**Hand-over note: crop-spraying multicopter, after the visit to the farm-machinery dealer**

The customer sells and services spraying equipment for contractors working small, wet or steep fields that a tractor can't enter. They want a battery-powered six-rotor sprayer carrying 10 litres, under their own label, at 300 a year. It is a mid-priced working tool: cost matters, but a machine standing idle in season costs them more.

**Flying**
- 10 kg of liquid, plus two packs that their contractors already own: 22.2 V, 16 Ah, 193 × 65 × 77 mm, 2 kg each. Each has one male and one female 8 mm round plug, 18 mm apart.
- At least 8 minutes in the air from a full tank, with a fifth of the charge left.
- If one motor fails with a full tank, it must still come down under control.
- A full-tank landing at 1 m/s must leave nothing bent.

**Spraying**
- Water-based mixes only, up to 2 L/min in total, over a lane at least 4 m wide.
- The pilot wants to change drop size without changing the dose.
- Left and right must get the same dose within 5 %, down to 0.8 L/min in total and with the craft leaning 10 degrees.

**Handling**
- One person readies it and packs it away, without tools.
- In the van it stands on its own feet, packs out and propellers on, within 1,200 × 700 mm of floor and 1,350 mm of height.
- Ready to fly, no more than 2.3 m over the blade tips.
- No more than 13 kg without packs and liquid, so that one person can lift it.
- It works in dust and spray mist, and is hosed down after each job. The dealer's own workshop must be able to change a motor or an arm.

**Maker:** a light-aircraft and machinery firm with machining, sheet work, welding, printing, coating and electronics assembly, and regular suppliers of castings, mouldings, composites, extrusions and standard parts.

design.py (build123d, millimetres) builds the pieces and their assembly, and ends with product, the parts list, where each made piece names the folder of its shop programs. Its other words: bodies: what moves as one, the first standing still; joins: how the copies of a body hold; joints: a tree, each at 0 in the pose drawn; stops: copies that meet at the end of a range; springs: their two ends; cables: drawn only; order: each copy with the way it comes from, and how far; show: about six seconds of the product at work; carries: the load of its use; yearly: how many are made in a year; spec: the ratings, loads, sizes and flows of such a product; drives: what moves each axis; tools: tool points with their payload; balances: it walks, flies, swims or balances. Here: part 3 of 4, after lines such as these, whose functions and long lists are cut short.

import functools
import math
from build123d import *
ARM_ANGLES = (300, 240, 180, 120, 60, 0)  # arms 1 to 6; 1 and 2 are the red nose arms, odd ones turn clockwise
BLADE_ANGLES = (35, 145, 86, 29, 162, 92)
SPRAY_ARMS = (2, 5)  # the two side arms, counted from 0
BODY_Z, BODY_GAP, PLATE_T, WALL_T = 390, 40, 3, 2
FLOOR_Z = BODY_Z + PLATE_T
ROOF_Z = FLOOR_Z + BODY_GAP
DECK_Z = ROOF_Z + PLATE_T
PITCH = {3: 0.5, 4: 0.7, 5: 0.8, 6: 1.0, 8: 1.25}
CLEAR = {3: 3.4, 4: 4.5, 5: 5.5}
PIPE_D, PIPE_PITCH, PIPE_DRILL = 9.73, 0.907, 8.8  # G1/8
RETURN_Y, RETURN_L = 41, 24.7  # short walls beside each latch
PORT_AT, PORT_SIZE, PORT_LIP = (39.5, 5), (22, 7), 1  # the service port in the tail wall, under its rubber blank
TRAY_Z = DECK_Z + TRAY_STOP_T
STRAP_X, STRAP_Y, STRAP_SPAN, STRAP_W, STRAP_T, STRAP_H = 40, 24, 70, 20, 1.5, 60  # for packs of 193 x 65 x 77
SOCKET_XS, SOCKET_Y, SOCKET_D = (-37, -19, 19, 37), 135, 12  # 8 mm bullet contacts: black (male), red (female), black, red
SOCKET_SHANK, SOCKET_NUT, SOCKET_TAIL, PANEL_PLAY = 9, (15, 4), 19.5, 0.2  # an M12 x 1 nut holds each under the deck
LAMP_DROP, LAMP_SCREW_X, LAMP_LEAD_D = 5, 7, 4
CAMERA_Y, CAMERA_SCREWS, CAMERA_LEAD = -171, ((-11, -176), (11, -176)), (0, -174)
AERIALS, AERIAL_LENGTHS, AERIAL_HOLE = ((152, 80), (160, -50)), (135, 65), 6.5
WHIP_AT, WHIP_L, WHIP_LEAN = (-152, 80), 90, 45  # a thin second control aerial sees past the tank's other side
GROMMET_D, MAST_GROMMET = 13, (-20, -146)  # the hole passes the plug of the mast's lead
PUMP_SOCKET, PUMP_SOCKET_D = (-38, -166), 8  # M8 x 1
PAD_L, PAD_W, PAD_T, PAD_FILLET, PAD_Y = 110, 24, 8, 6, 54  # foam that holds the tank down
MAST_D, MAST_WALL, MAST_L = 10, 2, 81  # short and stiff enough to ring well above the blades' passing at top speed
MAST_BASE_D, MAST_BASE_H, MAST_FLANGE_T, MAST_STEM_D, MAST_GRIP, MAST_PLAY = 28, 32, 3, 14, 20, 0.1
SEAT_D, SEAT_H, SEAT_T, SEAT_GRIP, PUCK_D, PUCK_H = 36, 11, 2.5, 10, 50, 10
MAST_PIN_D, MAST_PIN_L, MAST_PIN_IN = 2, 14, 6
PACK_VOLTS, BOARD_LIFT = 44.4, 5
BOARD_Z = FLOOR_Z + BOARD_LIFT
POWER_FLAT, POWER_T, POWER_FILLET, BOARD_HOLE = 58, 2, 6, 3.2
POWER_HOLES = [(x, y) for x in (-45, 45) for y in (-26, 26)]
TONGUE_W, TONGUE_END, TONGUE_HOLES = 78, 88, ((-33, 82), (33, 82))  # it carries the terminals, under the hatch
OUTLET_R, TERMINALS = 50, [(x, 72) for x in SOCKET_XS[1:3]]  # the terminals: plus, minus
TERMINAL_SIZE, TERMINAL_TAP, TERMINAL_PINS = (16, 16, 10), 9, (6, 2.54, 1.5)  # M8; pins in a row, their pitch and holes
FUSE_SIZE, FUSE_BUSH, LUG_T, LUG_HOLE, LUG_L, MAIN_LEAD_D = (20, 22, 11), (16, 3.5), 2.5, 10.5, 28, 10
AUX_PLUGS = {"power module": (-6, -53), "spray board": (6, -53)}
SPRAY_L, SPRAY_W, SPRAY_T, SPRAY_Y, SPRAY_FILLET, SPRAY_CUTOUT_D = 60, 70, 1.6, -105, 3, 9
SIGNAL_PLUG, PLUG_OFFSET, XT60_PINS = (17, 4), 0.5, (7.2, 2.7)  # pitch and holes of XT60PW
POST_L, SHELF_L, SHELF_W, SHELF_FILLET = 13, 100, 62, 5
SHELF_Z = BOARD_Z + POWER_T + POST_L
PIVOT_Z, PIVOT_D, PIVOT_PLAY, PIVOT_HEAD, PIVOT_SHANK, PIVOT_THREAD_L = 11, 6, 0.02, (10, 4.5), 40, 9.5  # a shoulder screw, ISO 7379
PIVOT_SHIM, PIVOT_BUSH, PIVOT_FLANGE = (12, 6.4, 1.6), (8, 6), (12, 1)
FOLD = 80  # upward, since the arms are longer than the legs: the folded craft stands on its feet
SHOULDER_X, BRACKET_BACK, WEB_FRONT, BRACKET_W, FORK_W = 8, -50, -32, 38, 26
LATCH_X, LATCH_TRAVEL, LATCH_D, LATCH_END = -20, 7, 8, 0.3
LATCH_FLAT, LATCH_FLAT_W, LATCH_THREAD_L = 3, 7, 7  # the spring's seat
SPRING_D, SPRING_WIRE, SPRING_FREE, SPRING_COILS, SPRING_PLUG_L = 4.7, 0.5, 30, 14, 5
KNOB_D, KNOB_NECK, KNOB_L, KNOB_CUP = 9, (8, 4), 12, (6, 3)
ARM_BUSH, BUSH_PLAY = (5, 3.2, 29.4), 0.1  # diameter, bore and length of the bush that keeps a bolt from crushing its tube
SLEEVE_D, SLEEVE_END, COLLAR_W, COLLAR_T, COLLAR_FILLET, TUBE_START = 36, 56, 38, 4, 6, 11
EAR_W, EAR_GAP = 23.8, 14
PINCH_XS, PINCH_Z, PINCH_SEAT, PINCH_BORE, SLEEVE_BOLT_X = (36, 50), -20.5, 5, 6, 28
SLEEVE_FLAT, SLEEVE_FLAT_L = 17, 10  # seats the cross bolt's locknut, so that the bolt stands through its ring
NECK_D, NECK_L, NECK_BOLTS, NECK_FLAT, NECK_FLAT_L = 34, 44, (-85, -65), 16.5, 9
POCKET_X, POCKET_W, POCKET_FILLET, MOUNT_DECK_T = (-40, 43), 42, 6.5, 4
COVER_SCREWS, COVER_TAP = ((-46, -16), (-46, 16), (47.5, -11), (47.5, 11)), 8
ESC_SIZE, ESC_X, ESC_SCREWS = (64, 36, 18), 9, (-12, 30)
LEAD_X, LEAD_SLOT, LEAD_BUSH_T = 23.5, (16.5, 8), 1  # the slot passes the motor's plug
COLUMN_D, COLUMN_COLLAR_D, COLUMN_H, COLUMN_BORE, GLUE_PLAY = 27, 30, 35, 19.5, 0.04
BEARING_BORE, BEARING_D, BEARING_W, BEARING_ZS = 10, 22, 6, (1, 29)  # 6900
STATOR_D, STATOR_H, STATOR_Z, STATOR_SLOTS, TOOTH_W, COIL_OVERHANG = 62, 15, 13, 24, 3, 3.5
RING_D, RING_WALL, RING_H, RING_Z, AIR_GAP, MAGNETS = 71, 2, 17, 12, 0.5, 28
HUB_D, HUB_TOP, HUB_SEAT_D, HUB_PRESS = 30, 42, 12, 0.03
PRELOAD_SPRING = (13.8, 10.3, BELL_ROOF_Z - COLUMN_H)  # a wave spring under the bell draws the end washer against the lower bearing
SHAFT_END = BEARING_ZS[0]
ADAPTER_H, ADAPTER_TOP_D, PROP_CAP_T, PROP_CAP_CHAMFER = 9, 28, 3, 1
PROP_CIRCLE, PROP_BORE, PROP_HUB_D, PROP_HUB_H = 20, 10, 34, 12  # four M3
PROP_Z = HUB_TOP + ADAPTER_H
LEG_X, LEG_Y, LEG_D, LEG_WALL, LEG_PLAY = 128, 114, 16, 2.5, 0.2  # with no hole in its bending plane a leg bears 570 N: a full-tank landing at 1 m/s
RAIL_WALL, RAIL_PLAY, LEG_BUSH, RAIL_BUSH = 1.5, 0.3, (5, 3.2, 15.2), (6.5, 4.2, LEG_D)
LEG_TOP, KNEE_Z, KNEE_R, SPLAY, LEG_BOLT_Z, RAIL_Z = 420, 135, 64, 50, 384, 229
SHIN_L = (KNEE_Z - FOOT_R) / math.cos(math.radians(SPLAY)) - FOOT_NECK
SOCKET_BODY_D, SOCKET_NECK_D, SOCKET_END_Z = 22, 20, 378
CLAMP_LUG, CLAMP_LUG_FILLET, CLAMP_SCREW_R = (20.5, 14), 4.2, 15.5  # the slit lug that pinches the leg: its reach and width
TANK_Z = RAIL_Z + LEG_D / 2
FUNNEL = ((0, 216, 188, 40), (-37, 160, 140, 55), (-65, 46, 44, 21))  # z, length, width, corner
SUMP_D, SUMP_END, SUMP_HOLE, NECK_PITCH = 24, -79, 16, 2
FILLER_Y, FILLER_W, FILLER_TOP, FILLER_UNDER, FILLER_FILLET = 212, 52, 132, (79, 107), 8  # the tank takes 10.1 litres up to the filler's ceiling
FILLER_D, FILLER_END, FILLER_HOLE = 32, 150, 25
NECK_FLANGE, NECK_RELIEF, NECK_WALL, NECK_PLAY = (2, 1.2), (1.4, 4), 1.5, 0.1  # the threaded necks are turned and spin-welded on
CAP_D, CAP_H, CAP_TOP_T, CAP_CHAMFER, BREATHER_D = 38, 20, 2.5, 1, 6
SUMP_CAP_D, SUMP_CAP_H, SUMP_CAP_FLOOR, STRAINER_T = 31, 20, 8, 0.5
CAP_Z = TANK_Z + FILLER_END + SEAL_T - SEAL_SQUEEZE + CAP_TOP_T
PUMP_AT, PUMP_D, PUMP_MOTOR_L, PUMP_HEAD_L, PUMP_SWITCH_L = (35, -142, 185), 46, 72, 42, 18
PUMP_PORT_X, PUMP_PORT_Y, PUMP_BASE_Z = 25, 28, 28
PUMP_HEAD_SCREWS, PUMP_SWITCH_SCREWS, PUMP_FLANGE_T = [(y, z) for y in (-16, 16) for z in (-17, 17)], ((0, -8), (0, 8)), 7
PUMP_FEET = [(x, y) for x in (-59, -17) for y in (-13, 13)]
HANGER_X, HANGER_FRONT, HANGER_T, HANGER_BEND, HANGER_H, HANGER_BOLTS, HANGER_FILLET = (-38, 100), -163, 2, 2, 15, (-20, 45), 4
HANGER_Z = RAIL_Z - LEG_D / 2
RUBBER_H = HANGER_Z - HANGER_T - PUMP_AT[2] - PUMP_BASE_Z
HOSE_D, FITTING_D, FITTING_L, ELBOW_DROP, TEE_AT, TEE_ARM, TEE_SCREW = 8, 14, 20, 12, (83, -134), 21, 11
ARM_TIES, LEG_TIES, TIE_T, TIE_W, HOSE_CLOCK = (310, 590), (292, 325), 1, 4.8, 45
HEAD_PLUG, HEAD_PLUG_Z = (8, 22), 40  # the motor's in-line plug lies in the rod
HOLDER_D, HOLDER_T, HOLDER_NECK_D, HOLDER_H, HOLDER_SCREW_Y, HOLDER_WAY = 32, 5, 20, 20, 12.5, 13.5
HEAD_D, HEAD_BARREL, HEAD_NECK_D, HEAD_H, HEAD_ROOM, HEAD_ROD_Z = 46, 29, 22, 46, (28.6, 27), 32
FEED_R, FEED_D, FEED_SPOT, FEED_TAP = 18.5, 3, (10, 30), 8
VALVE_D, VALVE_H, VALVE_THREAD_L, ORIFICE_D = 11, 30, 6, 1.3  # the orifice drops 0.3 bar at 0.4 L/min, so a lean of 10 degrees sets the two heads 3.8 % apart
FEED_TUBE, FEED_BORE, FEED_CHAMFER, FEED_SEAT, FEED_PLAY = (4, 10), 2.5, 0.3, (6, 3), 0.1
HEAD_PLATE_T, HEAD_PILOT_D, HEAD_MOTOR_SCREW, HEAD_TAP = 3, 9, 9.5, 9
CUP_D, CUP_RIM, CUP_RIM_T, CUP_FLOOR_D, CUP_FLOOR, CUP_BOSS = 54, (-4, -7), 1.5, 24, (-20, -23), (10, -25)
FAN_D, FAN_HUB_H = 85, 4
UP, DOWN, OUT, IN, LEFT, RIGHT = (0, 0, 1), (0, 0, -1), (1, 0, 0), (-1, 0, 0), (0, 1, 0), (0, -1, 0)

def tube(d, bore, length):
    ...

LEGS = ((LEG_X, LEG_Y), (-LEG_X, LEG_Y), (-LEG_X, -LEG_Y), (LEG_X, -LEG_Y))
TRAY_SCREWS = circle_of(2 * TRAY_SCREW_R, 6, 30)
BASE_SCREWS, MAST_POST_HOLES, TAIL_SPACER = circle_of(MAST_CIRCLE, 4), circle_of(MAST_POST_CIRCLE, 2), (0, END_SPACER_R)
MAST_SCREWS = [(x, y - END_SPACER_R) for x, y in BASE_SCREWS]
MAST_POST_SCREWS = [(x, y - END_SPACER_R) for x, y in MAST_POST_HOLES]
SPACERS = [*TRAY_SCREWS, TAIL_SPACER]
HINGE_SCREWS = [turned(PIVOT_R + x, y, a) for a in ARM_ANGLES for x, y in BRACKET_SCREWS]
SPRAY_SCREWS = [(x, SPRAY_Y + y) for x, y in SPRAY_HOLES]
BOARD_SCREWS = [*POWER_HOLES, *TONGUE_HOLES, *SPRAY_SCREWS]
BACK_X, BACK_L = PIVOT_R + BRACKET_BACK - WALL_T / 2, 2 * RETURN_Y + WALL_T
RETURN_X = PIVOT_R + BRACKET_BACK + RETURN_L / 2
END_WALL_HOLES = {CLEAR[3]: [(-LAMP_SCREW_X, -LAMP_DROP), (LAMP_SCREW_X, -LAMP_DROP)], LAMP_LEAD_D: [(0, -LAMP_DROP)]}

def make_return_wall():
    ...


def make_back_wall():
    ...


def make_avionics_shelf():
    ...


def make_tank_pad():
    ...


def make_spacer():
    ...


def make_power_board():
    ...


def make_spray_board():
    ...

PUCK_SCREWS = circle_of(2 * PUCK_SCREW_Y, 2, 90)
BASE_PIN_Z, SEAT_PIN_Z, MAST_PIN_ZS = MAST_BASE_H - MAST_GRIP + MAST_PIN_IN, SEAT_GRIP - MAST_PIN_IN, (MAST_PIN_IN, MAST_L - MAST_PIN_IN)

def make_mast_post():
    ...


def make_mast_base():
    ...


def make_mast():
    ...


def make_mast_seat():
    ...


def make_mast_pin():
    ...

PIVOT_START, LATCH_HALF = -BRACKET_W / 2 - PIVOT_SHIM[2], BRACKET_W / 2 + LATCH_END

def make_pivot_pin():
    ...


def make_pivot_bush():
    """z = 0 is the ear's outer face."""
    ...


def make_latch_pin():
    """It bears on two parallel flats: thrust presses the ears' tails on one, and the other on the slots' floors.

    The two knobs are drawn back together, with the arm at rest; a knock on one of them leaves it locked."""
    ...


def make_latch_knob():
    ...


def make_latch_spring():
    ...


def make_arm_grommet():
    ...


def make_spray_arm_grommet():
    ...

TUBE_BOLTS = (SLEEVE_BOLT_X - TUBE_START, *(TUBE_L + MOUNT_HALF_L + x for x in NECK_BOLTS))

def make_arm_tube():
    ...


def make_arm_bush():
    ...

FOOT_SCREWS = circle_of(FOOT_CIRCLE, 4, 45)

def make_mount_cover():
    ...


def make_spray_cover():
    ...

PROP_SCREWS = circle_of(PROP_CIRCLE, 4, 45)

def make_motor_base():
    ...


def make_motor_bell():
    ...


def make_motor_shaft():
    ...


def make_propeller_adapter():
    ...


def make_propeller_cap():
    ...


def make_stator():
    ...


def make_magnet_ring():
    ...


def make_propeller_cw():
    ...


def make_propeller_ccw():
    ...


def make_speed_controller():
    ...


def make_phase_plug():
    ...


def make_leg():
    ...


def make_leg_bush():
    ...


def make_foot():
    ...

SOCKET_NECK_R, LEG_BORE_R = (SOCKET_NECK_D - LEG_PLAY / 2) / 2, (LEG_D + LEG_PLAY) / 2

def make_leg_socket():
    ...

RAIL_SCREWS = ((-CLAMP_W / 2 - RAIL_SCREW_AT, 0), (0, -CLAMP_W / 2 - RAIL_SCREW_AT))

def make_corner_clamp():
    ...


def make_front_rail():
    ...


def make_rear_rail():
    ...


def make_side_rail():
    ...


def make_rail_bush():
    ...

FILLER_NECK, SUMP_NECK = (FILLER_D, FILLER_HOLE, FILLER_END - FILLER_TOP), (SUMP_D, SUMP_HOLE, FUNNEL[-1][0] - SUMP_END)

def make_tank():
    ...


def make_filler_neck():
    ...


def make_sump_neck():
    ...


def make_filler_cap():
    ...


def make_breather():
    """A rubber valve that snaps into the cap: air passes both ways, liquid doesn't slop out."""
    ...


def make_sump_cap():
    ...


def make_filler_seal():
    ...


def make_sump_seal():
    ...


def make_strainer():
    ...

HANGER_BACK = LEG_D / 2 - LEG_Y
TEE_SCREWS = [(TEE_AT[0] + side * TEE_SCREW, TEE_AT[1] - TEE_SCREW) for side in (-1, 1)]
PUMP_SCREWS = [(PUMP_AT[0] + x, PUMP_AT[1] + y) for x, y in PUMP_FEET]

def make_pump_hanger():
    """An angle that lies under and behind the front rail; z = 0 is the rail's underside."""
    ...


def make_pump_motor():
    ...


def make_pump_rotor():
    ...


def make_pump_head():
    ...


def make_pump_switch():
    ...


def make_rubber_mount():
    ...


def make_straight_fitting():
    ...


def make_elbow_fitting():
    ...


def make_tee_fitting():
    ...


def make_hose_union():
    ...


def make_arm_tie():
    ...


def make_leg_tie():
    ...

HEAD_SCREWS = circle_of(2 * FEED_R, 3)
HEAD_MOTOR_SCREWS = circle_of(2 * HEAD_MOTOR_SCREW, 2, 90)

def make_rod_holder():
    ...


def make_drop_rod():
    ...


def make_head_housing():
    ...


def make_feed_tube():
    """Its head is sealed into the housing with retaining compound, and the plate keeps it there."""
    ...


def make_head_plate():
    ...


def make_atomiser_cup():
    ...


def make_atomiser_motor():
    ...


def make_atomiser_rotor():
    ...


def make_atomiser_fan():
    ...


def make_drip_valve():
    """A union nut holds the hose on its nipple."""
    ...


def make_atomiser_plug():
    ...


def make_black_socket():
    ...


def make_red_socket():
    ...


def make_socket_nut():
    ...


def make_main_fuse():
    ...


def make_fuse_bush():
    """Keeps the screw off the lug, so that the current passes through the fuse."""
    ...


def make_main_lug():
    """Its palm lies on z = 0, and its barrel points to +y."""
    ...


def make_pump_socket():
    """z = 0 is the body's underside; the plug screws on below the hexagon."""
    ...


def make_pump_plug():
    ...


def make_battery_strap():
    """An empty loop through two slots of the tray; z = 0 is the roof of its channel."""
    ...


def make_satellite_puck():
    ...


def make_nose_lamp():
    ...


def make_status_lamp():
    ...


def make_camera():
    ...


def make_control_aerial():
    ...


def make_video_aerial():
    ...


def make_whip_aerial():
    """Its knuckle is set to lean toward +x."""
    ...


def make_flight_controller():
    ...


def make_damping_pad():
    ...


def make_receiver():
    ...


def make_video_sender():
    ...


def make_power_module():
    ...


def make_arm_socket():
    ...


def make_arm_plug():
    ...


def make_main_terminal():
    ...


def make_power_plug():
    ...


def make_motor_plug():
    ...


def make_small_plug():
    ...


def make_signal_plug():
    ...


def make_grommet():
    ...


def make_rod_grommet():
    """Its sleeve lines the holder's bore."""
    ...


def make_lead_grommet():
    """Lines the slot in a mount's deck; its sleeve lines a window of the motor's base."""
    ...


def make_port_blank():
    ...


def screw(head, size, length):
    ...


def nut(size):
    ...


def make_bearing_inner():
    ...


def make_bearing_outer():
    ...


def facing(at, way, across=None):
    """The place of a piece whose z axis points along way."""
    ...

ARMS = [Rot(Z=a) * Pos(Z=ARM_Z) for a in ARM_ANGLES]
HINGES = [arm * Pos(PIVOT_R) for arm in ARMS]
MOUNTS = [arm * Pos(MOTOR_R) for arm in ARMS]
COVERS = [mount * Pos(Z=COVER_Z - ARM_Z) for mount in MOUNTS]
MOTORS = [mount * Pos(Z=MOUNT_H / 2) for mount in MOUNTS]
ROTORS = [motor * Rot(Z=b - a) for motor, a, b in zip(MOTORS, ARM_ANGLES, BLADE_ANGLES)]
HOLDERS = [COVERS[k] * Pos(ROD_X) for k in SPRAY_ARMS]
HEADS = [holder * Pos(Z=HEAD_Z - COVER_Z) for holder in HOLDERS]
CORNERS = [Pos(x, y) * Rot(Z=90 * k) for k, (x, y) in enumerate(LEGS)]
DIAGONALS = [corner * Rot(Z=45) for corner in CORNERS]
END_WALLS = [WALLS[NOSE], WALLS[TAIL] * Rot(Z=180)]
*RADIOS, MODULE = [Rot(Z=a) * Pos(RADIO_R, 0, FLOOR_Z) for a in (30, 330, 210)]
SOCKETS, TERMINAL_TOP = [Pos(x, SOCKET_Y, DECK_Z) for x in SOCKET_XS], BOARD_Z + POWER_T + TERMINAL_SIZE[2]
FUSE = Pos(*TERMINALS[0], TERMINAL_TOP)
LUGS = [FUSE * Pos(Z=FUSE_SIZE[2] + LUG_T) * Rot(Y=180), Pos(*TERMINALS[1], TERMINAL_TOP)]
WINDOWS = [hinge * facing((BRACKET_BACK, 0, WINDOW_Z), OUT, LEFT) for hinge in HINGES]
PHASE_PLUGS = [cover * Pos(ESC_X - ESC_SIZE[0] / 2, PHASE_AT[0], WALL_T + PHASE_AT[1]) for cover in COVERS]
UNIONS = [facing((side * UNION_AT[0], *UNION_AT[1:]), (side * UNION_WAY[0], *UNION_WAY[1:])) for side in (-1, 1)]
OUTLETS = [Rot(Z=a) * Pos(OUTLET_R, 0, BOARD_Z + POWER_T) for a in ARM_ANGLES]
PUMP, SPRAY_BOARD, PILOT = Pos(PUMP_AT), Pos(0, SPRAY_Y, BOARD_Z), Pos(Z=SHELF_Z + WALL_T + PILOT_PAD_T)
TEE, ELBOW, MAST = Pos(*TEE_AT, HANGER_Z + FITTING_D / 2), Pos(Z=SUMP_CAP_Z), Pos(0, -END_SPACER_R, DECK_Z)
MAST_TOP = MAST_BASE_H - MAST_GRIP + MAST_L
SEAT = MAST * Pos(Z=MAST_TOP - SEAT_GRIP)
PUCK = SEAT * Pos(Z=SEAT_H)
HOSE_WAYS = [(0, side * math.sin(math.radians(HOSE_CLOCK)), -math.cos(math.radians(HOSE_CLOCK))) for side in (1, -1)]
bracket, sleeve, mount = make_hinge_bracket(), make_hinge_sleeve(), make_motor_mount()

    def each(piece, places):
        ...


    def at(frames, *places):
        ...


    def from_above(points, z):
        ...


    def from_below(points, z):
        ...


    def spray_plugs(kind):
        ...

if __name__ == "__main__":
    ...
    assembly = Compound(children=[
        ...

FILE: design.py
        END_WALLS[1] * Pos(*PORT_AT) * make_port_blank(),  # Port blank-1
        *each(make_back_wall(), at(ARMS, facing((BACK_X - WALL_T / 2, 0, 0), OUT, LEFT))),  # Back wall
        *each(make_return_wall(), at(ARMS, *[facing((RETURN_X, y + WALL_T / 2, 0), RIGHT, OUT) for y in (-RETURN_Y, RETURN_Y)])),  # Return wall
        *each(make_spacer(), from_above(SPACERS, FLOOR_Z)),  # Spacer
        MAST * Pos(Z=FLOOR_Z - DECK_Z) * make_mast_post(),  # Mast post-1
        *each(screw("flush", 3, 10), from_below([*SPACERS, *MAST_POST_SCREWS], BODY_Z)),  # Spacer screw
        *each(screw("flush", 3, 16), from_above(TRAY_SCREWS, TRAY_Z + PLATE_T)),  # Tray screw
        *each(screw("cap", 3, 10), from_above([*HINGE_SCREWS, TAIL_SPACER], DECK_Z)),  # Deck screw
        *each(screw("button", 3, 10), from_below(HINGE_SCREWS, BODY_Z)),  # Floor screw
        *each(make_battery_strap(), [Pos(side * STRAP_X, y, TRAY_Z + STRAP_T) * Rot(Z=90 - 90 * side) for side in (-1, 1) for y in (-STRAP_Y, STRAP_Y)]),  # Battery strap
        *each(make_black_socket(), SOCKETS[0::2]),  # Black socket
        *each(make_red_socket(), SOCKETS[1::2]),  # Red socket
        *each(make_socket_nut(), at(SOCKETS, Pos(Z=-PLATE_T - SOCKET_NUT[1]))),  # Socket nut
        FUSE * make_main_fuse(),  # Main fuse-1
        *each(make_main_lug(), LUGS),  # Main lug
        FUSE * Pos(Z=FUSE_SIZE[2] + LUG_T) * make_fuse_bush(),  # Fuse bush-1
        FUSE * Pos(Z=FUSE_SIZE[2] + LUG_T + FUSE_BUSH[1]) * screw("button", 8, 25),  # Fuse screw-1
        LUGS[1] * Pos(Z=LUG_T) * screw("button", 8, 10),  # Terminal screw-1
        Pos(*MAST_GROMMET, ROOF_Z) * make_grommet(),  # Grommet-1
        Pos(*PUMP_SOCKET, BODY_Z) * make_pump_socket(),  # Pump socket-1
        Pos(*PUMP_SOCKET, FLOOR_Z) * nut(8),  # Pump socket nut-1
        Pos(*PUMP_SOCKET, BODY_Z) * make_pump_plug(),  # Pump plug-1
        *each(make_tank_pad(), [Pos(0, y, BODY_Z - PAD_T) for y in (-PAD_Y, PAD_Y)]),  # Tank pad
        MAST * make_mast_base(),  # Mast base-1
        *each(screw("cap", 3, 12), from_above(MAST_SCREWS, DECK_Z + MAST_FLANGE_T)),  # Mast screw
        MAST * Pos(Z=MAST_TOP - MAST_L) * make_mast(),  # Mast-1
        *each(make_mast_pin(), [MAST * facing((0, -MAST_PIN_L / 2, MAST_TOP - MAST_L + z), LEFT) for z in MAST_PIN_ZS]),  # Mast pin
        SEAT * make_mast_seat(),  # Mast seat-1
        PUCK * make_satellite_puck(),  # Satellite puck-1
        *each(screw("button", 3, 6), at([PUCK], *from_below(PUCK_SCREWS, -SEAT_T))),  # Puck screw
        END_WALLS[0] * Pos(0, -LAMP_DROP, WALL_T) * make_nose_lamp(),  # Nose lamp-1
        END_WALLS[1] * Pos(0, -LAMP_DROP, WALL_T) * make_status_lamp(),  # Status lamp-1
        *each(screw("button", 3, 6), at(END_WALLS, *from_below(END_WALL_HOLES[CLEAR[3]], 0))),  # Lamp screw
        Pos(0, CAMERA_Y, BODY_Z) * make_camera(),  # Camera-1
        *each(screw("button", 3, 8), from_above(CAMERA_SCREWS, FLOOR_Z)),  # Camera screw
        Pos(*AERIALS[0], BODY_Z) * make_control_aerial(),  # Control aerial-1
        Pos(*AERIALS[1], BODY_Z) * make_video_aerial(),  # Video aerial-1
        Pos(*WHIP_AT, BODY_Z) * Rot(Z=180) * make_whip_aerial(),  # Whip aerial-1
        *each(nut(6), from_above([*AERIALS, WHIP_AT], FLOOR_Z)),  # Aerial nut
        RADIOS[0] * make_receiver(),  # Receiver-1
        RADIOS[1] * make_video_sender(),  # Video sender-1
        MODULE * make_power_module(),  # Power module-1
        *each(tube(6, 3, BOARD_LIFT), from_above(BOARD_SCREWS, FLOOR_Z)),  # Board spacer
        *each(screw("flush", 3, 16), from_below(BOARD_SCREWS, BODY_Z)),  # Board screw
        Pos(Z=BOARD_Z) * make_power_board(),  # Power board-1
        *each(make_arm_socket(), OUTLETS),  # Arm socket
        *each(make_arm_plug(), OUTLETS),  # Arm plug
        *each(make_main_terminal(), from_above(TERMINALS, BOARD_Z + POWER_T)),  # Main terminal
        SPRAY_BOARD * make_spray_board(),  # Spray board-1
        *each(make_power_plug(), [*from_above(AUX_PLUGS.values(), BOARD_Z + POWER_T), *spray_plugs("VH")]),  # Power plug
        *each(make_motor_plug(), spray_plugs("XH")),  # Motor plug
        *each(make_small_plug(), spray_plugs("PH")),  # Small plug
        SPRAY_BOARD * Pos(*SIGNAL_PLUG, SPRAY_T) * make_signal_plug(),  # Signal plug-1
        *each(nut(3), from_above(TONGUE_HOLES, BOARD_Z + POWER_T) + from_above(SPRAY_SCREWS, BOARD_Z + SPRAY_T)),  # Board nut
        *each(tube(6, 3, POST_L), from_above(POWER_HOLES, BOARD_Z + POWER_T)),  # Shelf post
        Pos(Z=SHELF_Z) * make_avionics_shelf(),  # Avionics shelf-1
        *each(screw("button", 3, 8), from_above(POWER_HOLES, SHELF_Z + WALL_T)),  # Shelf screw
        Pos(Z=SHELF_Z + WALL_T) * make_damping_pad(),  # Damping pad-1
        PILOT * make_flight_controller(),  # Flight controller-1
        *each(bracket, HINGES),  # Hinge bracket
        *each(make_arm_grommet(), [window for k, window in enumerate(WINDOWS) if k not in SPRAY_ARMS]),  # Arm grommet
        *each(make_spray_arm_grommet(), [WINDOWS[k] for k in SPRAY_ARMS]),  # Spray arm grommet
        *each(make_pivot_pin(), at(HINGES, facing((0, PIVOT_START, PIVOT_Z), LEFT))),  # Pivot pin
        *each(tube(*PIVOT_SHIM), at(HINGES, facing((0, PIVOT_START, PIVOT_Z), LEFT))),  # Pivot shim
        *each(make_pivot_bush(), at(HINGES, *[facing((0, side * EAR_W / 2, PIVOT_Z), (0, side, 0)) for side in (-1, 1)])),  # Pivot bush
        *each(tube(10, 5.3, 1), at(HINGES, facing((0, PIVOT_START + PIVOT_SHANK, PIVOT_Z), LEFT))),  # Pivot washer
        *each(nut(5), at(HINGES, facing((0, PIVOT_START + PIVOT_SHANK + 1, PIVOT_Z), LEFT))),  # Pivot nut
        *each(make_latch_pin(), at(HINGES, facing((LATCH_X, 0, 0), LEFT, OUT))),  # Latch pin
        *each(make_latch_knob(), at(HINGES, *[facing((LATCH_X, side * LATCH_HALF, 0), (0, side, 0)) for side in (-1, 1)])),  # Latch knob
        *each(make_latch_spring(), at(HINGES, facing((BRACKET_BACK + SPRING_PLUG_L, 0, 0), OUT))),  # Latch spring
        *each(screw("set", 6, SPRING_PLUG_L), at(HINGES, facing((BRACKET_BACK, 0, 0), IN))),  # Spring plug
        *each(sleeve, HINGES[:2]),  # Red sleeve
        *each(sleeve, HINGES[2:]),  # Hinge sleeve
        *each(screw("cap", 3, 12), at(HINGES, *[facing((x, PINCH_SEAT, PINCH_Z), LEFT) for x in PINCH_XS])),  # Pinch screw
        *each(screw("cap", 3, 40), at(HINGES, facing((SLEEVE_BOLT_X, -SLEEVE_D / 2, 0), RIGHT))),  # Sleeve bolt
        *each(nut(3), at(HINGES, facing((SLEEVE_BOLT_X, SLEEVE_FLAT, 0), LEFT))),  # Sleeve nut
        *each(make_arm_tube(), at(HINGES, facing((TUBE_START, 0, 0), OUT, DOWN))),  # Arm tube
        *each(make_arm_bush(), at(HINGES, *[facing((TUBE_START + x, -ARM_BUSH[2] / 2, 0), LEFT) for x in TUBE_BOLTS])),  # Arm bush
        *each(mount, MOUNTS[:2]),  # Red mount
        *each(mount, MOUNTS[2:]),  # Motor mount
        *each(screw("cap", 3, 40), at(MOUNTS, *[facing((x, -NECK_FLAT, 0), RIGHT) for x in NECK_BOLTS])),  # Mount bolt
        *each(nut(3), at(MOUNTS, *[facing((x, NECK_FLAT, 0), LEFT) for x in NECK_BOLTS])),  # Mount nut
        *each(make_mount_cover(), [cover for k, cover in enumerate(COVERS) if k not in SPRAY_ARMS]),  # Mount cover
        *each(make_spray_cover(), [COVERS[k] for k in SPRAY_ARMS]),  # Spray cover
        *each(screw("button", 3, 8), at(COVERS, *from_below(COVER_SCREWS, 0))),  # Cover screw
        *each(make_speed_controller(), at(COVERS, Pos(ESC_X, 0, WALL_T))),  # Speed controller
        *each(screw("button", 3, 6), at(COVERS, *from_below([(x, 0) for x in ESC_SCREWS], 0))),  # Controller screw
        *each(make_phase_plug(), PHASE_PLUGS),  # Phase plug
        *each(make_lead_grommet(), at(MOTORS, Pos(LEAD_X))),  # Lead grommet
        *each(make_motor_base(), MOTORS),  # Motor base
        *each(screw("button", 4, 10), at(MOTORS, *from_below(FOOT_SCREWS, -MOUNT_DECK_T))),  # Motor screw
        *each(make_stator(), at(MOTORS, Pos(Z=STATOR_Z))),  # Stator
        *each(make_bearing_outer(), at(MOTORS, *[Pos(Z=z) for z in BEARING_ZS])),  # Bearing outer ring
        *each(make_bearing_inner(), at(MOTORS, *[Pos(Z=z) for z in BEARING_ZS])),  # Bearing inner ring
        *each(tube(*PRELOAD_SPRING), at(MOTORS, Pos(Z=COLUMN_H))),  # Wave spring
        *each(make_motor_shaft(), ROTORS),  # Motor shaft
        *each(make_motor_bell(), ROTORS),  # Motor bell
        *each(make_magnet_ring(), at(ROTORS, Pos(Z=RING_Z))),  # Magnet ring
        *each(tube(12, 4.3, 1), at(ROTORS, Pos(Z=SHAFT_END - 1))),  # Shaft washer
        *each(screw("button", 4, 8), at(ROTORS, facing((0, 0, SHAFT_END - 1), DOWN))),  # Shaft screw
        *each(make_propeller_adapter(), at(ROTORS, Pos(Z=HUB_TOP))),  # Propeller adapter
        *each(make_propeller_cw(), at(ROTORS[0::2], Pos(Z=PROP_Z))),  # Propeller CW
        *each(make_propeller_ccw(), at(ROTORS[1::2], Pos(Z=PROP_Z))),  # Propeller CCW
        *each(make_propeller_cap(), at(ROTORS, Pos(Z=PROP_Z + PROP_HUB_H))),  # Propeller cap
        *each(screw("cap", 3, 30), at(ROTORS, *from_above(PROP_SCREWS, PROP_Z + PROP_HUB_H + PROP_CAP_T))),  # Propeller screw
        *each(make_leg_socket(), at(DIAGONALS, Pos(Z=SOCKET_END_Z) * Rot(Z=90))),  # Leg socket
        *each(screw("button", 4, 12), from_above(LEGS, DECK_Z)),  # Socket screw
        *each(make_leg(), at(DIAGONALS, Pos(Z=LEG_TOP))),  # Leg
        *each(make_leg_bush(), at(DIAGONALS, facing((0, -LEG_BUSH[2] / 2, LEG_BOLT_Z), LEFT))),  # Leg bush
        *each(screw("cap", 3, 25), at(DIAGONALS, facing((0, SOCKET_NECK_R, LEG_BOLT_Z), LEFT))),  # Leg bolt
        *each(nut(3), at(DIAGONALS, facing((0, -SOCKET_NECK_R, LEG_BOLT_Z), RIGHT))),  # Leg nut
        *each(make_foot(), at(DIAGONALS, Pos(Z=KNEE_Z) * Rot(Y=-SPLAY) * Pos(Z=-SHIN_L))),  # Foot
        *each(make_corner_clamp(), at(CORNERS, Pos(Z=RAIL_Z))),  # Corner clamp
        *each(screw("button", 4, 14), at(DIAGONALS, facing((CLAMP_SCREW_R, CLAMP_LUG[1] / 2, RAIL_Z), LEFT))),  # Clamp screw
        Pos(0, -LEG_Y, RAIL_Z) * make_front_rail(),  # Front rail-1
        *each(make_rail_bush(), [facing((x, HANGER_BACK, RAIL_Z), RIGHT) for x in HANGER_BOLTS]),  # Rail bush
        Pos(0, LEG_Y, RAIL_Z) * make_rear_rail(),  # Rear rail-1
        *each(make_side_rail(), [Pos(x, 0, RAIL_Z) * Rot(Z=90) for x in (LEG_X, -LEG_X)]),  # Side rail
        *each(screw("button", 3, 10), at(CORNERS, *from_below(RAIL_SCREWS, HANGER_Z))),  # Rail screw
        Pos(Z=TANK_Z) * make_tank(),  # Tank-1
        Pos(0, FILLER_Y, TANK_Z + FILLER_TOP) * make_filler_neck(),  # Filler neck-1
        facing((0, 0, TANK_Z + FUNNEL[-1][0]), DOWN) * make_sump_neck(),  # Sump neck-1
        facing((0, FILLER_Y, CAP_Z), DOWN) * make_filler_cap(),  # Filler cap-1

        facing((0, FILLER_Y, CAP_Z - CAP_TOP_T), DOWN) * make_filler_seal(),  # Filler seal-1
        facing((0, FILLER_Y, CAP_Z), DOWN) * make_breather(),  # Breather-1
        ELBOW * make_sump_cap(),  # Sump cap-1
        ELBOW * Pos(Z=SUMP_CAP_FLOOR - STRAINER_T) * make_strainer(),  # Strainer-1
        ELBOW * Pos(Z=SUMP_CAP_FLOOR) * make_sump_seal(),  # Sump seal-1
        ELBOW * make_elbow_fitting(),  # Elbow fitting-1
        Pos(Z=HANGER_Z) * make_pump_hanger(),  # Pump hanger-1
        *each(screw("button", 4, 25), [facing((x, -LEG_Y - LEG_D / 2, RAIL_Z), RIGHT) for x in HANGER_BOLTS]),  # Hanger bolt
        *each(nut(4), [facing((x, HANGER_BACK + HANGER_T, RAIL_Z), LEFT) for x in HANGER_BOLTS]),  # Hanger nut
        PUMP * make_pump_motor(),  # Pump motor-1
        PUMP * make_pump_rotor(),  # Pump rotor-1
        PUMP * make_pump_head(),  # Pump head-1
        PUMP * facing((PUMP_HEAD_L, 0, 0), OUT, UP) * make_pump_switch(),  # Pump switch-1
        *each(screw("cap", 3, 40), [PUMP * facing((PUMP_HEAD_L - PUMP_FLANGE_T, y, z), OUT) for y, z in PUMP_HEAD_SCREWS]),  # Pump head screw
        *each(screw("cap", 3, 20), [PUMP * facing((PUMP_HEAD_L + PUMP_SWITCH_L - 4, y, z), OUT) for y, z in PUMP_SWITCH_SCREWS]),  # Switch screw
        *each(make_rubber_mount(), at([PUMP], *from_above(PUMP_FEET, PUMP_BASE_Z))),  # Rubber mount
        *each(screw("button", 3, 6), from_above(PUMP_SCREWS, HANGER_Z)),  # Pump screw
        PUMP * facing((PUMP_PORT_X, PUMP_PORT_Y, 0), LEFT) * make_straight_fitting(),  # Straight fitting-1
        PUMP * facing((PUMP_PORT_X, -PUMP_PORT_Y, 0), RIGHT) * make_straight_fitting(),  # Check fitting-1
        TEE * make_tee_fitting(),  # Tee fitting-1
        *each(screw("button", 3, 22), from_above(TEE_SCREWS, HANGER_Z + FITTING_D)),  # Tee screw
        *each(nut(3), from_below(TEE_SCREWS, HANGER_Z - HANGER_T)),  # Tee nut
        *each(make_hose_union(), UNIONS),  # Hose union
        *each(make_leg_tie(), [Pos(side * LEG_X, -LEG_Y, z) * Rot(Z=90 - 90 * side) for side in (-1, 1) for z in LEG_TIES]),  # Leg tie
        *each(make_arm_tie(), [ARMS[k] * facing((x, 0, 0), OUT, way) for k, way in zip(SPRAY_ARMS, HOSE_WAYS) for x in ARM_TIES]),  # Arm tie
        *each(make_rod_grommet(), HOLDERS),  # Rod grommet
        *each(make_rod_holder(), HOLDERS),  # Rod holder
        *each(screw("button", 3, 6), at(HOLDERS, *[Pos(0, side * HOLDER_SCREW_Y, WALL_T) for side in (-1, 1)])),  # Holder screw
        *each(make_drop_rod(), at(HEADS, Pos(Z=HEAD_ROD_Z))),  # Drop rod
        *each(make_head_housing(), HEADS),  # Head housing
        *each(make_drip_valve(), at(HEADS, Pos(-FEED_R, 0, FEED_SPOT[1]))),  # Drip valve
        *each(make_atomiser_plug(), at(HEADS, Pos(Z=HEAD_PLUG_Z))),  # Atomiser plug
        *each(make_feed_tube(), at(HEADS, Pos(-FEED_R, 0, FEED_SEAT[1]))),  # Feed tube
        *each(make_head_plate(), at(HEADS, Pos(Z=-HEAD_PLATE_T))),  # Head plate
        *each(screw("flush", 3, 10), at(HEADS, *from_below(HEAD_SCREWS, -HEAD_PLATE_T))),  # Head screw
        *each(make_atomiser_motor(), HEADS),  # Atomiser motor
        *each(screw("flush", 3, 8), at(HEADS, *from_below(HEAD_MOTOR_SCREWS, -HEAD_PLATE_T))),  # Atomiser screw
        *each(make_atomiser_rotor(), HEADS),  # Atomiser rotor
        *each(make_atomiser_cup(), HEADS),  # Atomiser cup
        *each(make_atomiser_fan(), at(HEADS, Pos(Z=CUP_BOSS[1] - FAN_HUB_H))),  # Atomiser fan
        *each(nut(5), at(HEADS, facing((0, 0, CUP_BOSS[1] - FAN_HUB_H), DOWN))),  # Atomiser nut
    ])

# ---- Pieces
CARBON, YELLOW = "#33363a plastic", "#e0c30a plastic"
BLACK, GREY, RED = "#1c1c1e anodised", "#8b8f94 anodised", "#c4211c anodised"
LAMINATE = "phenolic laminate"
STRONG_CARBON = "aluminium 7075-T6"
ALUMINIUM, HARDENED = "aluminium 6061-T6", "stainless steel 420"
SIX, FOUR = range(6), range(4)


def made(name, material, finish, **more):
    return {name: {"folder": name.lower().replace(" ", "_"), "material": material, "finish": finish, **more}}


def bought(name, what, finish, grams, **more):
    return {name: {"bought": what, "finish": finish, "grams": grams, **more}}


def thread(male, d, start, end, pitch=None):
    return {"male": male, "d": d, "pitch": pitch or PITCH[d], "from": list(start), "to": list(end)}


MOTOR_KIT = "frameless outrunner motor 6215, 24 slots 28 poles, 170 rpm/V, 44 V 1500 W"
PUMP_UNIT = "pump motor 44 V 36 W, 3000 rpm, with eccentric"
ATOMISER_UNIT = "sealed motor 28 x 24, 44 V 15 W, 8000 rpm, M5 shaft"
# Everything shakes: a screw that goes into metal has a locking patch, the others go into a locknut or into plastic.
PATCHED = {
    "ISO4762 M3x10": ["Deck screw"], "ISO4762 M3x12": ["Pinch screw", "Mast screw"], "ISO4762 M3x30": ["Propeller screw"], "ISO4762 M3x40": ["Pump head screw"],
    "ISO10642 M3x8": ["Atomiser screw"], "ISO10642 M3x10": ["Spacer screw", "Head screw"], "ISO10642 M3x16": ["Tray screw"],
    "ISO7380 M3x6": ["Lamp screw", "Controller screw", "Pump screw", "Holder screw", "Puck screw"], "ISO7380 M3x8": ["Camera screw", "Cover screw"], "ISO7380 M3x10": ["Floor screw", "Rail screw"],
    "ISO7380 M4x8": ["Shaft screw"], "ISO7380 M4x10": ["Motor screw"], "ISO7380 M4x12": ["Socket screw"], "ISO7380 M4x14": ["Clamp screw"],
    "ISO7380 M8x10": ["Terminal screw"], "ISO7380 M8x25": ["Fuse screw"], "ISO4026 M6x5": ["Spring plug"],
}
FASTENERS = {
    **{f"{size} with locking patch DIN 267-28": names for size, names in PATCHED.items()},
    "ISO4762 M3x20": ["Switch screw"], "ISO4762 M3x25": ["Leg bolt"], "ISO4762 M3x40": ["Sleeve bolt", "Mount bolt"], "ISO10642 M3x16": ["Board screw"],
    "ISO7380 M3x8": ["Shelf screw"], "ISO7380 M3x22": ["Tee screw"], "ISO7380 M4x25": ["Hanger bolt"], "ISO7089 M5": ["Pivot washer"], "ISO7089 M6": ["Pivot shim"],
    "ISO4035 M6x0.75": ["Aerial nut"], "ISO4035 M8x1": ["Pump socket nut"],
    "ISO10511 M3": ["Board nut", "Sleeve nut", "Mount nut", "Leg nut", "Tee nut"], "ISO10511 M4": ["Hanger nut"], "ISO7040 M5": ["Pivot nut", "Atomiser nut"],
}
PIECES = [
    *[made(name, LAMINATE, CARBON) for name in ("Bottom plate", "Top plate", "Battery tray", "Side wall", "End wall", "Tail wall", "Return wall", "Back wall", "Avionics shelf", "Mount cover")],
    *[made(name, ALUMINIUM, BLACK) for name in ("Spacer", "Mast post", "Mast base", "Mast seat", "Motor base", "Motor bell", "Leg socket", "Corner clamp",
                                                "Front rail", "Rear rail", "Side rail", "Rod holder", "Head housing", "Head plate")],
    *[made(name, ALUMINIUM, GREY) for name in ("Hinge bracket", "Hinge sleeve", "Motor mount")],
    *[made(name, ALUMINIUM, "aluminium") for name in ("Propeller adapter", "Propeller cap", "Arm bush", "Leg bush", "Rail bush")],
    made("Red sleeve", ALUMINIUM, RED, folder="hinge_sleeve"), made("Red mount", ALUMINIUM, RED, folder="motor_mount"),
    made("Atomiser cup", ALUMINIUM, "#7c1a20 anodised"),
    made("Latch knob", ALUMINIUM, RED, threads=[thread(False, 3, (0, 0, 0), (0, 0, KNOB_L - KNOB_CUP[1]))]),
    made("Latch pin", HARDENED, "stainless steel", threads=[thread(True, 3, (0, 0, s * LATCH_HALF), (0, 0, s * (LATCH_HALF + LATCH_THREAD_L))) for s in (-1, 1)]),
    made("Feed tube", "stainless steel 303", "stainless steel"),
    made("Latch spring", "stainless steel 304", "stainless steel"), made("Motor shaft", HARDENED, "stainless steel"),
    made("Arm tube", STRONG_CARBON, "#7d8388 anodised"), *[made(name, STRONG_CARBON, BLACK) for name in ("Drop rod", "Mast", "Leg")],  # the legs are bent soft, then heat-treated
    made("Spray cover", "aluminium 7075-T6", BLACK),  # metal, since a knock on the spray head bends it through the rod
    made("Pump hanger", "aluminium 5052-H32", BLACK),
    made("Tank", "HDPE", YELLOW),
    *[made(name, "HDPE", YELLOW, threads=[thread(True, d, (0, 0, NECK_FLANGE[1] + NECK_RELIEF[1]), (0, 0, height), NECK_PITCH)])
      for name, (d, _, height) in (("Filler neck", FILLER_NECK), ("Sump neck", SUMP_NECK))],
    made("Filler cap", "acetal (POM)", "white plastic", threads=[thread(False, FILLER_D, (0, 0, CAP_TOP_T), (0, 0, CAP_H), NECK_PITCH)]),
    made("Sump cap", "acetal (POM)", "black plastic", threads=[thread(False, SUMP_D, (0, 0, SUMP_CAP_FLOOR), (0, 0, SUMP_CAP_H), NECK_PITCH)]),
    *[made(name, "rubber EPDM", "black rubber") for name in ("Filler seal", "Sump seal", "Foot", "Arm grommet", "Spray arm grommet")],
    made("Tray gasket", "foam", "black foam"), made("Tank pad", "foam", "black foam"), made("Power board", "FR4", "green plastic"), made("Spray board", "FR4", "green plastic"),
    *[{name: {"bought": what, "material": "stainless steel 304", "finish": "stainless steel"}} for what, names in FASTENERS.items() for name in names],
    *[{name: {"bought": "BEARING 6900"}} for name in ("Bearing outer ring", "Bearing inner ring")],  # C3, with a rubber seal on each side
    bought("Wave spring", "wave spring washer 10.3 x 13.8, free height 1.6, 40 N at 1.0", "stainless steel", 0.1, material="stainless spring steel 301"),
    bought("Pivot pin", "ISO7379 shoulder screw 6 x 40, M5", "stainless steel", 12, material=HARDENED, threads=[thread(True, 5, (0, 0, PIVOT_SHANK), (0, 0, PIVOT_SHANK + PIVOT_THREAD_L))]),
    bought("Pivot bush", "flanged plain bush 6 x 8 x 6, flange 12 x 1", "#4a4d50 plastic", 0.3, material="PA6-GF30"),
    bought("Mast pin", "ISO8752 spring pin 2 x 14", "stainless steel", 0.2, material="stainless spring steel 301"),
    bought("Stator", MOTOR_KIT, "copper", 150, material="electrical steel M270-35A"), bought("Magnet ring", MOTOR_KIT, "steel", 105, material="mild steel S235"),
    bought("Propeller CW", "carbon propeller 24 x 8 inch, clockwise", "#a3abb0 plastic", 70, material="carbon fibre"),
    bought("Propeller CCW", "carbon propeller 24 x 8 inch, anticlockwise", "#a3abb0 plastic", 70, material="carbon fibre"),
    bought("Speed controller", "potted sensorless speed controller 60 A, 22 to 52 V", "black plastic", 65,
           threads=[thread(False, 3, (x - ESC_X, 0, 0), (x - ESC_X, 0, 6)) for x in ESC_SCREWS]),
    bought("Flight controller", "flight controller 5 V 2 W with gyros, accelerometers, barometer and motor-out mode", "#55595e plastic", 55),
    bought("Satellite puck", "satellite receiver and compass 5 V 0.3 W", "white plastic", 30, threads=[thread(False, 3, (x, y, 0), (x, y, 6)) for x, y in PUCK_SCREWS]),
    bought("Power module", "potted power module, 20 to 90 V in, 5 V 3 A out, with voltage sense", "black plastic", 18),
    bought("Receiver", "diversity radio receiver 2.4 GHz, 5 V 0.3 W", "black plastic", 16), bought("Video sender", "video sender 5.8 GHz, 12 V 2 W", "#2a4f8f plastic", 14),
    *[bought(name, what, "black plastic", grams, threads=[thread(True, 6, (0, 0, 0), (0, 0, 9), 0.75)])
      for name, what, grams in (("Control aerial", "whip aerial 2.4 GHz, bulkhead", 12), ("Video aerial", "whip aerial 5.8 GHz, bulkhead", 8),
                                ("Whip aerial", "thin whip aerial 2.4 GHz with knuckle, bulkhead", 4))],
    bought("Camera", "sealed pilot camera 12 V 1 W", "black plastic", 28, threads=[thread(False, 3, (x, y - CAMERA_Y, 0), (x, y - CAMERA_Y, -7)) for x, y in CAMERA_SCREWS]),
    *[bought(name, what, finish, 6, threads=[thread(False, 3, (s * LAMP_SCREW_X, 0, 0), (s * LAMP_SCREW_X, 0, 5)) for s in (-1, 1)])
      for name, what, finish in (("Nose lamp", "sealed LED lamp 12 V 1 W", "white plastic"), ("Status lamp", "LED status lamp 5 V 0.5 W", "#b8bcc0 plastic"))],
    *[bought(name, f"panel socket 250 A, 8 mm {what}", colour, 20, material="PA6", threads=[thread(True, SOCKET_D, (0, 0, 0), (0, 0, -SOCKET_SHANK), 1)])
      for name, what, colour in (("Black socket", "male contact, black", "black plastic"), ("Red socket", "female anti-spark contact, red", "red plastic"))],
    bought("Socket nut", "panel nut M12 x 1", "black plastic", 0.4, material="PA6-GF30", threads=[thread(False, SOCKET_D, (0, 0, 0), (0, 0, SOCKET_NUT[1]), 1)]),
    bought("Main fuse", "ceramic terminal fuse 250 A 58 V", "white plastic", 14),
    bought("Fuse bush", "insulating bush M8 for a terminal fuse", "black plastic", 1.5, material="PPS-GF40"),
    bought("Main lug", "crimped cable lug 25 mm2, M10 eye", "copper", 11, material="copper"),
    bought("Main terminal", "press-fit board terminal 16 x 16, 36 pins, M8, 320 A", "brass", 19, material="brass C360",
           threads=[thread(False, 8, (0, 0, TERMINAL_SIZE[2]), (0, 0, TERMINAL_SIZE[2] - TERMINAL_TAP))]),
    bought("Arm socket", "XT60PW-F board socket 60 A", "yellow plastic", 4), bought("Arm plug", "XT60 cable plug 60 A", "yellow plastic", 4),
    bought("Phase plug", "keyed three-pole motor plug 60 A", "yellow plastic", 4),
    bought("Power plug", "JST VH 2-pole plug in its header, 10 A", "white plastic", 1), bought("Signal plug", "JST XH 6-pole plug in its header, 3 A", "white plastic", 1),
    bought("Motor plug", "JST XH 2-pole plug in its header, 3 A", "white plastic", 0.5), bought("Small plug", "JST PH 2-pole plug in its header, 2 A", "white plastic", 0.3),
    bought("Pump socket", "sealed keyed panel socket M8, 60 V 4 A", "black plastic", 4, material="PA6", threads=[thread(True, PUMP_SOCKET_D, (0, 0, z), (0, 0, end), 1) for z, end in ((0, 10), (-3, -9))]),
    bought("Pump plug", "sealed angled plug M8 with coupling nut, 60 V 4 A", "black plastic", 5, material="PA6", threads=[thread(False, PUMP_SOCKET_D, (0, 0, -3), (0, 0, -10), 1)]),
    bought("Atomiser plug", "sealed keyed in-line plug and socket, two poles, 60 V 3 A", "black plastic", 2),
    bought("Battery strap", "hook-and-loop strap 20 x 400 with buckle", "black fabric", 7, material="fabric", flexible=True),
    bought("Grommet", "split rubber grommet 13 x 3 for a 3 mm panel", "black rubber", 0.9, material="rubber"), bought("Damping pad", "self-adhesive damping foam 3 mm", "grey foam", 1, material="foam"),
    bought("Rod grommet", "split rubber sleeve grommet 10 x 2.5 for a 2 mm panel", "black rubber", 1, material="rubber"),
    bought("Lead grommet", "split oblong rubber sleeve grommet 16.5 x 8 for a 4 mm panel", "black rubber", 0.5, material="rubber"),
    bought("Port blank", "oblong blanking grommet 22 x 7 for a 2 mm panel", "black rubber", 0.8, material="rubber"),
    bought("Tray stop", "aluminium spacer 6 x 3.2 x 2", "aluminium", 0.1, material=ALUMINIUM),
    bought("Board spacer", "nylon standoff M3 x 5", "white plastic", 0.1, material="PA6", threads=[thread(False, 3, (0, 0, 0), (0, 0, BOARD_LIFT))]),
    bought("Shelf post", "nylon standoff M3 x 13", "white plastic", 0.3, material="PA6", threads=[thread(False, 3, (0, 0, 0), (0, 0, POST_L))]),
    bought("Shaft washer", "ISO7093 wide washer M4", "stainless steel", 0.8, material="stainless steel 304"),
    bought("Pump motor", PUMP_UNIT, "black plastic", 190, threads=[*[thread(False, 3, (x, y, PUMP_BASE_Z), (x, y, PUMP_BASE_Z - 6)) for x, y in PUMP_FEET],
                                                                   *[thread(False, 3, (0, y, z), (-PUMP_FLANGE_T, y, z)) for y, z in PUMP_HEAD_SCREWS]]),
    bought("Pump rotor", PUMP_UNIT, "steel", 120), bought("Pump switch", "pump pressure cut-out 4.8 bar", "black plastic", 20),
    bought("Pump head", "diaphragm pump head 2.6 L/min 4.8 bar with check valves", "#d9dbd2 plastic", 80, material="PP",
           threads=[*[thread(False, PIPE_D, (PUMP_PORT_X, s * PUMP_PORT_Y, 0), (PUMP_PORT_X, s * (PUMP_PORT_Y - 9), 0), PIPE_PITCH) for s in (-1, 1)],
                    *[thread(False, 3, (PUMP_HEAD_L, y, z), (PUMP_HEAD_L - 8, y, z)) for y, z in PUMP_SWITCH_SCREWS]]),
    bought("Rubber mount", "rubber bobbin mount 10 x 6, M3", "black rubber", 2, threads=[thread(True, 3, (0, 0, 0), (0, 0, -5)), thread(False, 3, (0, 0, RUBBER_H), (0, 0, RUBBER_H - 5))]),
    # the check valve keeps the tank from running out through the stopped pump when a hose is off
    *[bought(name, f"{what} G1/8 for 8 mm hose, with sealing ring", "#1f4fc4 plastic", 6, material="acetal (POM)", threads=[thread(True, PIPE_D, (0, 0, 0), (0, 0, -7), PIPE_PITCH)])
      for name, what in (("Straight fitting", "push-in fitting"), ("Check fitting", "push-in check valve, opening at 0.3 bar,"))],
    bought("Breather", "snap-in breather and relief valve for a 6 mm hole, air in at 0.005 bar, out at 0.02 bar", "white rubber", 0.3, material="rubber FKM"),
    bought("Elbow fitting", "swivel push-in elbow G1/8 for 8 mm hose, with sealing ring", "#17245a plastic", 9, material="acetal (POM)", threads=[thread(True, PIPE_D, (0, 0, 0), (0, 0, 7), PIPE_PITCH)]),
    bought("Tee fitting", "push-in tee for 8 mm hose", "#17245a plastic", 11, material="acetal (POM)"),
    bought("Drip valve", "anti-drip valve M5 for 8 mm hose, opening at 0.5 bar, with 1.3 mm orifice and sealing ring", "black plastic", 4, material="acetal (POM)",
           threads=[thread(True, 5, (0, 0, 0), (0, 0, -VALVE_THREAD_L))]),
    bought("Hose union", "push-in union for 8 mm hose", "#1f4fc4 plastic", 6, material="acetal (POM)"),
    bought("Strainer", "thimble strainer 14 mm, 50 mesh", "stainless steel", 3, material="stainless steel 316"),
    *[bought(name, "cable tie 4.8 mm", "black plastic", 1, material="PA6", flexible=True) for name in ("Leg tie", "Arm tie")],
    bought("Atomiser motor", ATOMISER_UNIT, "steel", 30, threads=[thread(False, 3, (x, y, 0), (x, y, 6)) for x, y in HEAD_MOTOR_SCREWS]),
    bought("Atomiser rotor", ATOMISER_UNIT, "stainless steel", 22, threads=[thread(True, 5, (0, 0, CUP_FLOOR[0]), (0, 0, CUP_FLOOR[0] - 16))]),
    bought("Atomiser fan", "two-blade fan 85 mm, 5 mm bore", "black plastic", 2, material="PA6-GF30"),
]


def some(name, count, k=0):
    """The k-th set of so many copies."""
    return [f"{name}-{k * count + n + 1}" for n in range(count)]


def one(name, k=0):
    return f"{name}-{k + 1}"


def sleeve_of(k):
    return one("Red sleeve", k) if k < 2 else one("Hinge sleeve", k - 2)


def mount_of(k):
    return one("Red mount", k) if k < 2 else one("Motor mount", k - 2)


def spray_or_plain(spray, plain, k):
    return one(spray, SPRAY_ARMS.index(k)) if k in SPRAY_ARMS else one(plain, k - sum(s < k for s in SPRAY_ARMS))


def cover_of(k):
    return spray_or_plain("Spray cover", "Mount cover", k)


def grommet_of(k):
    return spray_or_plain("Spray arm grommet", "Arm grommet", k)


def propeller_of(k):
    return one("Propeller CCW" if k % 2 else "Propeller CW", k // 2)


def sets(k, counts):
    return [copy for name, count in counts.items() for copy in some(name, count, k)]


def point(frame, at=(0, 0, 0)):
    return [round(v, 3) for v in (frame * Pos(at)).position]


def heading(frame, way):
    return [round(v, 4) for v in ((frame * Pos(way)).position - frame.position).normalized()]


# ---- Links and joints
WORLD = Location()
BODIES = {"frame": ["Bottom plate-1"], "pump": ["Pump rotor-1"], "cap": ["Filler cap-1", "Filler seal-1", "Breather-1"]}
JOINTS = [{"name": "pump", "type": "hinge", "on": "frame", "moves": "pump", "at": list(PUMP_AT), "axis": list(OUT)},
          {"name": "filler cap", "type": "screw", "on": "frame", "moves": "cap", "at": [0, FILLER_Y, CAP_Z], "axis": list(UP), "pitch": NECK_PITCH, "range": [0, 3060], "comes_out": True}]
DRIVES = [{"joint": "pump", "by": ["Pump motor-1", "Pump rotor-1"], "rated": 0.09, "peak": 0.2, "speed": 18000}]
ON_POWER_BOARD = [*some("Arm socket", 6), *some("Power plug", 2)]
ON_SPRAY_BOARD = ["Power plug-3", *some("Motor plug", 3), *some("Small plug", 3), "Signal plug-1"]
JOINS = [
    *[[copy, "Bottom plate-1", "glue"] for copy in (*some("Tank pad", 2), "Power module-1", "Receiver-1", "Video sender-1")],  # adhesive faces and tape that peel off
    ["Mast-1", "Mast base-1", "glue"], ["Mast seat-1", "Mast-1", "glue"], ["Mast pin-1", "Mast base-1", "press"], ["Mast pin-2", "Mast seat-1", "press"],
    ["Strainer-1", "Sump seal-1", "press"], ["Sump seal-1", "Sump cap-1", "press"],
    ["Filler neck-1", "Tank-1", "weld"], ["Sump neck-1", "Tank-1", "weld"],  # spin-welded
    ["Damping pad-1", "Avionics shelf-1", "glue"], ["Flight controller-1", "Damping pad-1", "glue"],  # the pad's two adhesive faces
    *[[one("Aerial nut", k), f"{name} aerial-1", "glue"] for k, name in enumerate(("Control", "Video", "Whip"))], ["Pump socket nut-1", "Pump socket-1", "glue"],  # thread lock
    # a power or signal plug is one piece with its header: the header is soldered, the plug latches into it
    *[[copy, "Power board-1", "solder"] for copy in ON_POWER_BOARD], *[[copy, "Spray board-1", "solder"] for copy in ON_SPRAY_BOARD],
    *[[copy, "Power board-1", "press"] for copy in some("Main terminal", 2)],
    # these plugs are held by their sprung contacts, and pulled off by hand
    *[[one(plug, k), one(socket, k), "press"] for plug, socket in (("Arm plug", "Arm socket"), ("Phase plug", "Speed controller")) for k in SIX],
    *[[grommet_of(k), one("Hinge bracket", k), "press"] for k in SIX],
    *[[one("Corner clamp", k), one("Leg", k), "clamp"] for k in FOUR],
    *[[one("Foot", k), one("Leg", k), "press"] for k in FOUR],
    *[[one("Leg tie", k), one("Leg", 2 + k // 2), "tie"] for k in FOUR],
]
STOPS, SPRINGS = [], []
# each propeller is turned along its arm for folding, so that the six pass each other
STOWED = {f"rotor {k + 1}": (ARM_ANGLES[k] - BLADE_ANGLES[k]) * (1 if k % 2 else -1) % 180 for k in SIX}
for k in SIX:
    arm, latch, rotor, hinge = f"arm {k + 1}", f"latch {k + 1}", f"rotor {k + 1}", HINGES[k]
    BODIES[latch] = sets(k, {"Latch pin": 1, "Latch knob": 2})
    BODIES[arm] = [sleeve_of(k), mount_of(k), cover_of(k), *sets(k, {
        "Arm tube": 1, "Arm bush": 3, "Pinch screw": 2, "Sleeve bolt": 1, "Sleeve nut": 1, "Mount bolt": 2, "Mount nut": 2, "Cover screw": 4, "Speed controller": 1,
        "Controller screw": 2, "Phase plug": 1, "Pivot bush": 2, "Lead grommet": 1, "Motor base": 1, "Motor screw": 4, "Stator": 1, "Bearing outer ring": 2})]
    BODIES[rotor] = [propeller_of(k), *sets(k, {"Motor bell": 1, "Magnet ring": 1, "Motor shaft": 1, "Bearing inner ring": 2, "Wave spring": 1, "Shaft washer": 1, "Shaft screw": 1,
                                                "Propeller adapter": 1, "Propeller cap": 1, "Propeller screw": 4})]
    JOINTS += [
        {"name": latch, "type": "slide", "on": "frame", "moves": latch, "at": point(hinge, (LATCH_X, 0, 0)), "axis": heading(hinge, IN), "range": [0, LATCH_TRAVEL]},
        {"name": f"fold {k + 1}", "type": "hinge", "on": "frame", "moves": arm, "at": point(hinge, (0, 0, PIVOT_Z)), "axis": heading(hinge, RIGHT), "range": [0, FOLD],
         "after": {latch: LATCH_TRAVEL, rotor: STOWED[rotor]}, "holds_by": [one("Latch pin", k), sleeve_of(k)]},
        {"name": rotor, "type": "hinge", "on": arm, "moves": rotor, "at": point(MOTORS[k]), "axis": list(UP if k % 2 else DOWN)}]
    STOPS += [{"joint": f"fold {k + 1}", "at": angle, "between": [sleeve_of(k), one("Hinge bracket", k)]} for angle in (0, FOLD)]
    STOPS += [{"joint": latch, "at": travel, "between": [one("Latch pin", k), one("Hinge bracket", k)]} for travel in (0, LATCH_TRAVEL)]
    SPRINGS += [{"copy": one("Latch spring", k), "from": ["frame", point(hinge, (BRACKET_BACK + SPRING_PLUG_L, 0, 0))], "to": [latch, point(hinge, (LATCH_X - LATCH_FLAT, 0, 0))]}]
    # 170 rpm/V is 0.056 N m an ampere: 25 A rated and, as the iron nears saturation, 50 A peak in the phases. 2.5 N m at 5,100 rpm is 1,335 W, and at 85 % 35.5 A from the packs
    DRIVES += [{"joint": rotor, "by": [one("Stator", k), one("Magnet ring", k)], "rated": 1.4, "peak": 2.5, "speed": 30600}]
    JOINS += [[knob, one("Latch pin", k), "glue"] for knob in some("Latch knob", 2, k)]  # thread lock
    JOINS += [[sleeve_of(k), one("Arm tube", k), "clamp"], [mount_of(k), one("Arm tube", k), "clamp"], [one("Stator", k), one("Motor base", k), "glue"],
              [one("Magnet ring", k), one("Motor bell", k), "glue"], [one("Motor shaft", k), one("Motor bell", k), "press"],
              *[[ring, one("Motor base", k), "press"] for ring in some("Bearing outer ring", 2, k)],
              *[[bush, sleeve_of(k), "press"] for bush in some("Pivot bush", 2, k)]]
for n, k in enumerate(SPRAY_ARMS):
    atomiser = f"atomiser {n + 1}"
    BODIES[f"arm {k + 1}"] += sets(n, {"Rod grommet": 1, "Rod holder": 1, "Holder screw": 2, "Drop rod": 1, "Head housing": 1, "Drip valve": 1, "Atomiser plug": 1, "Feed tube": 1, "Head plate": 1,
                                       "Head screw": 3, "Atomiser motor": 1, "Atomiser screw": 2, "Arm tie": 2, "Hose union": 1})
    BODIES[atomiser] = sets(n, {"Atomiser rotor": 1, "Atomiser cup": 1, "Atomiser fan": 1, "Atomiser nut": 1})
    JOINTS += [{"name": atomiser, "type": "hinge", "on": f"arm {k + 1}", "moves": atomiser, "at": point(HEADS[n]), "axis": list(UP)}]
    # flinging 1.3 litres a minute off the rim takes 0.013 N m
    DRIVES += [{"joint": atomiser, "by": [one("Atomiser motor", n), one("Atomiser rotor", n)], "rated": 0.014, "peak": 0.04, "speed": 48000}]
    JOINS += [[one("Drop rod", n), one("Rod holder", n), "glue"], [one("Drop rod", n), one("Head housing", n), "glue"], [one("Feed tube", n), one("Head housing", n), "glue"],
              *[[tie, one("Arm tube", k), "tie"] for tie in some("Arm tie", 2, n)]]

# ---- Electrics
#   A pack's two plugs, one male and one female, are dovetailed together at the pitch of a pair of sockets: they fit no other two, and only one way round.
#   The link between the two outer sockets puts the packs in series, so that no neighbouring sockets are joined.
# 44.4 V, 75 A in hover, 217 A with every drive at its peak: inner sockets (250 A), 25 mm2 leads, 250 A fuse, terminals (320 A), power board.
#   Rotors 1 to 6, 35.5 A each: XT60 outlet, 12 AWG pair, 60 A speed controller, three phase leads; the throttle comes by a lead from the flight controller.
#   They have no encoder and no brake: the controllers sense the windings.
#   Power module, 0.1 A, through the power board's 2 A fuse, which feeds nothing else.
#   Spray board, 3.9 A at the peak, through the power board's 7 A fuse. It has three branches:
#     3 A fuse, Q1: the pump, 0.8 A, 1.8 A at its peak; its pressure switch cuts it out, and a shunt tells the flight controller when it runs dry.
#     3 A fuse, Q2: both atomisers, each 0.34 A, 1 A at its peak. The flight controller pulses Q1 and Q2, and starts each on a ramp.
#     0.5 A fuse, U1: 12 V, 0.35 A of its 1 A, for the nose lamp, the camera and the video sender; U2 makes 5 V from it for the two commands.
# 5 V, 0.7 A of its 3 A from the power module, with the pack voltage: the flight controller, which feeds the satellite puck, the receiver and the status lamp.
# The packs have no circuit of their own: the flight controller watches their voltage, and lands before they are flat.
# There is no stop button: the pilot disarms by radio and pulls a plug.
# A sheathed lead of several cores (throttle, mast, power module, spray board, pump, atomiser) and a coaxial lead are each one cable
CABLES, WAVES, WAVE_L, WAVE_H = [], 4, 76, 15
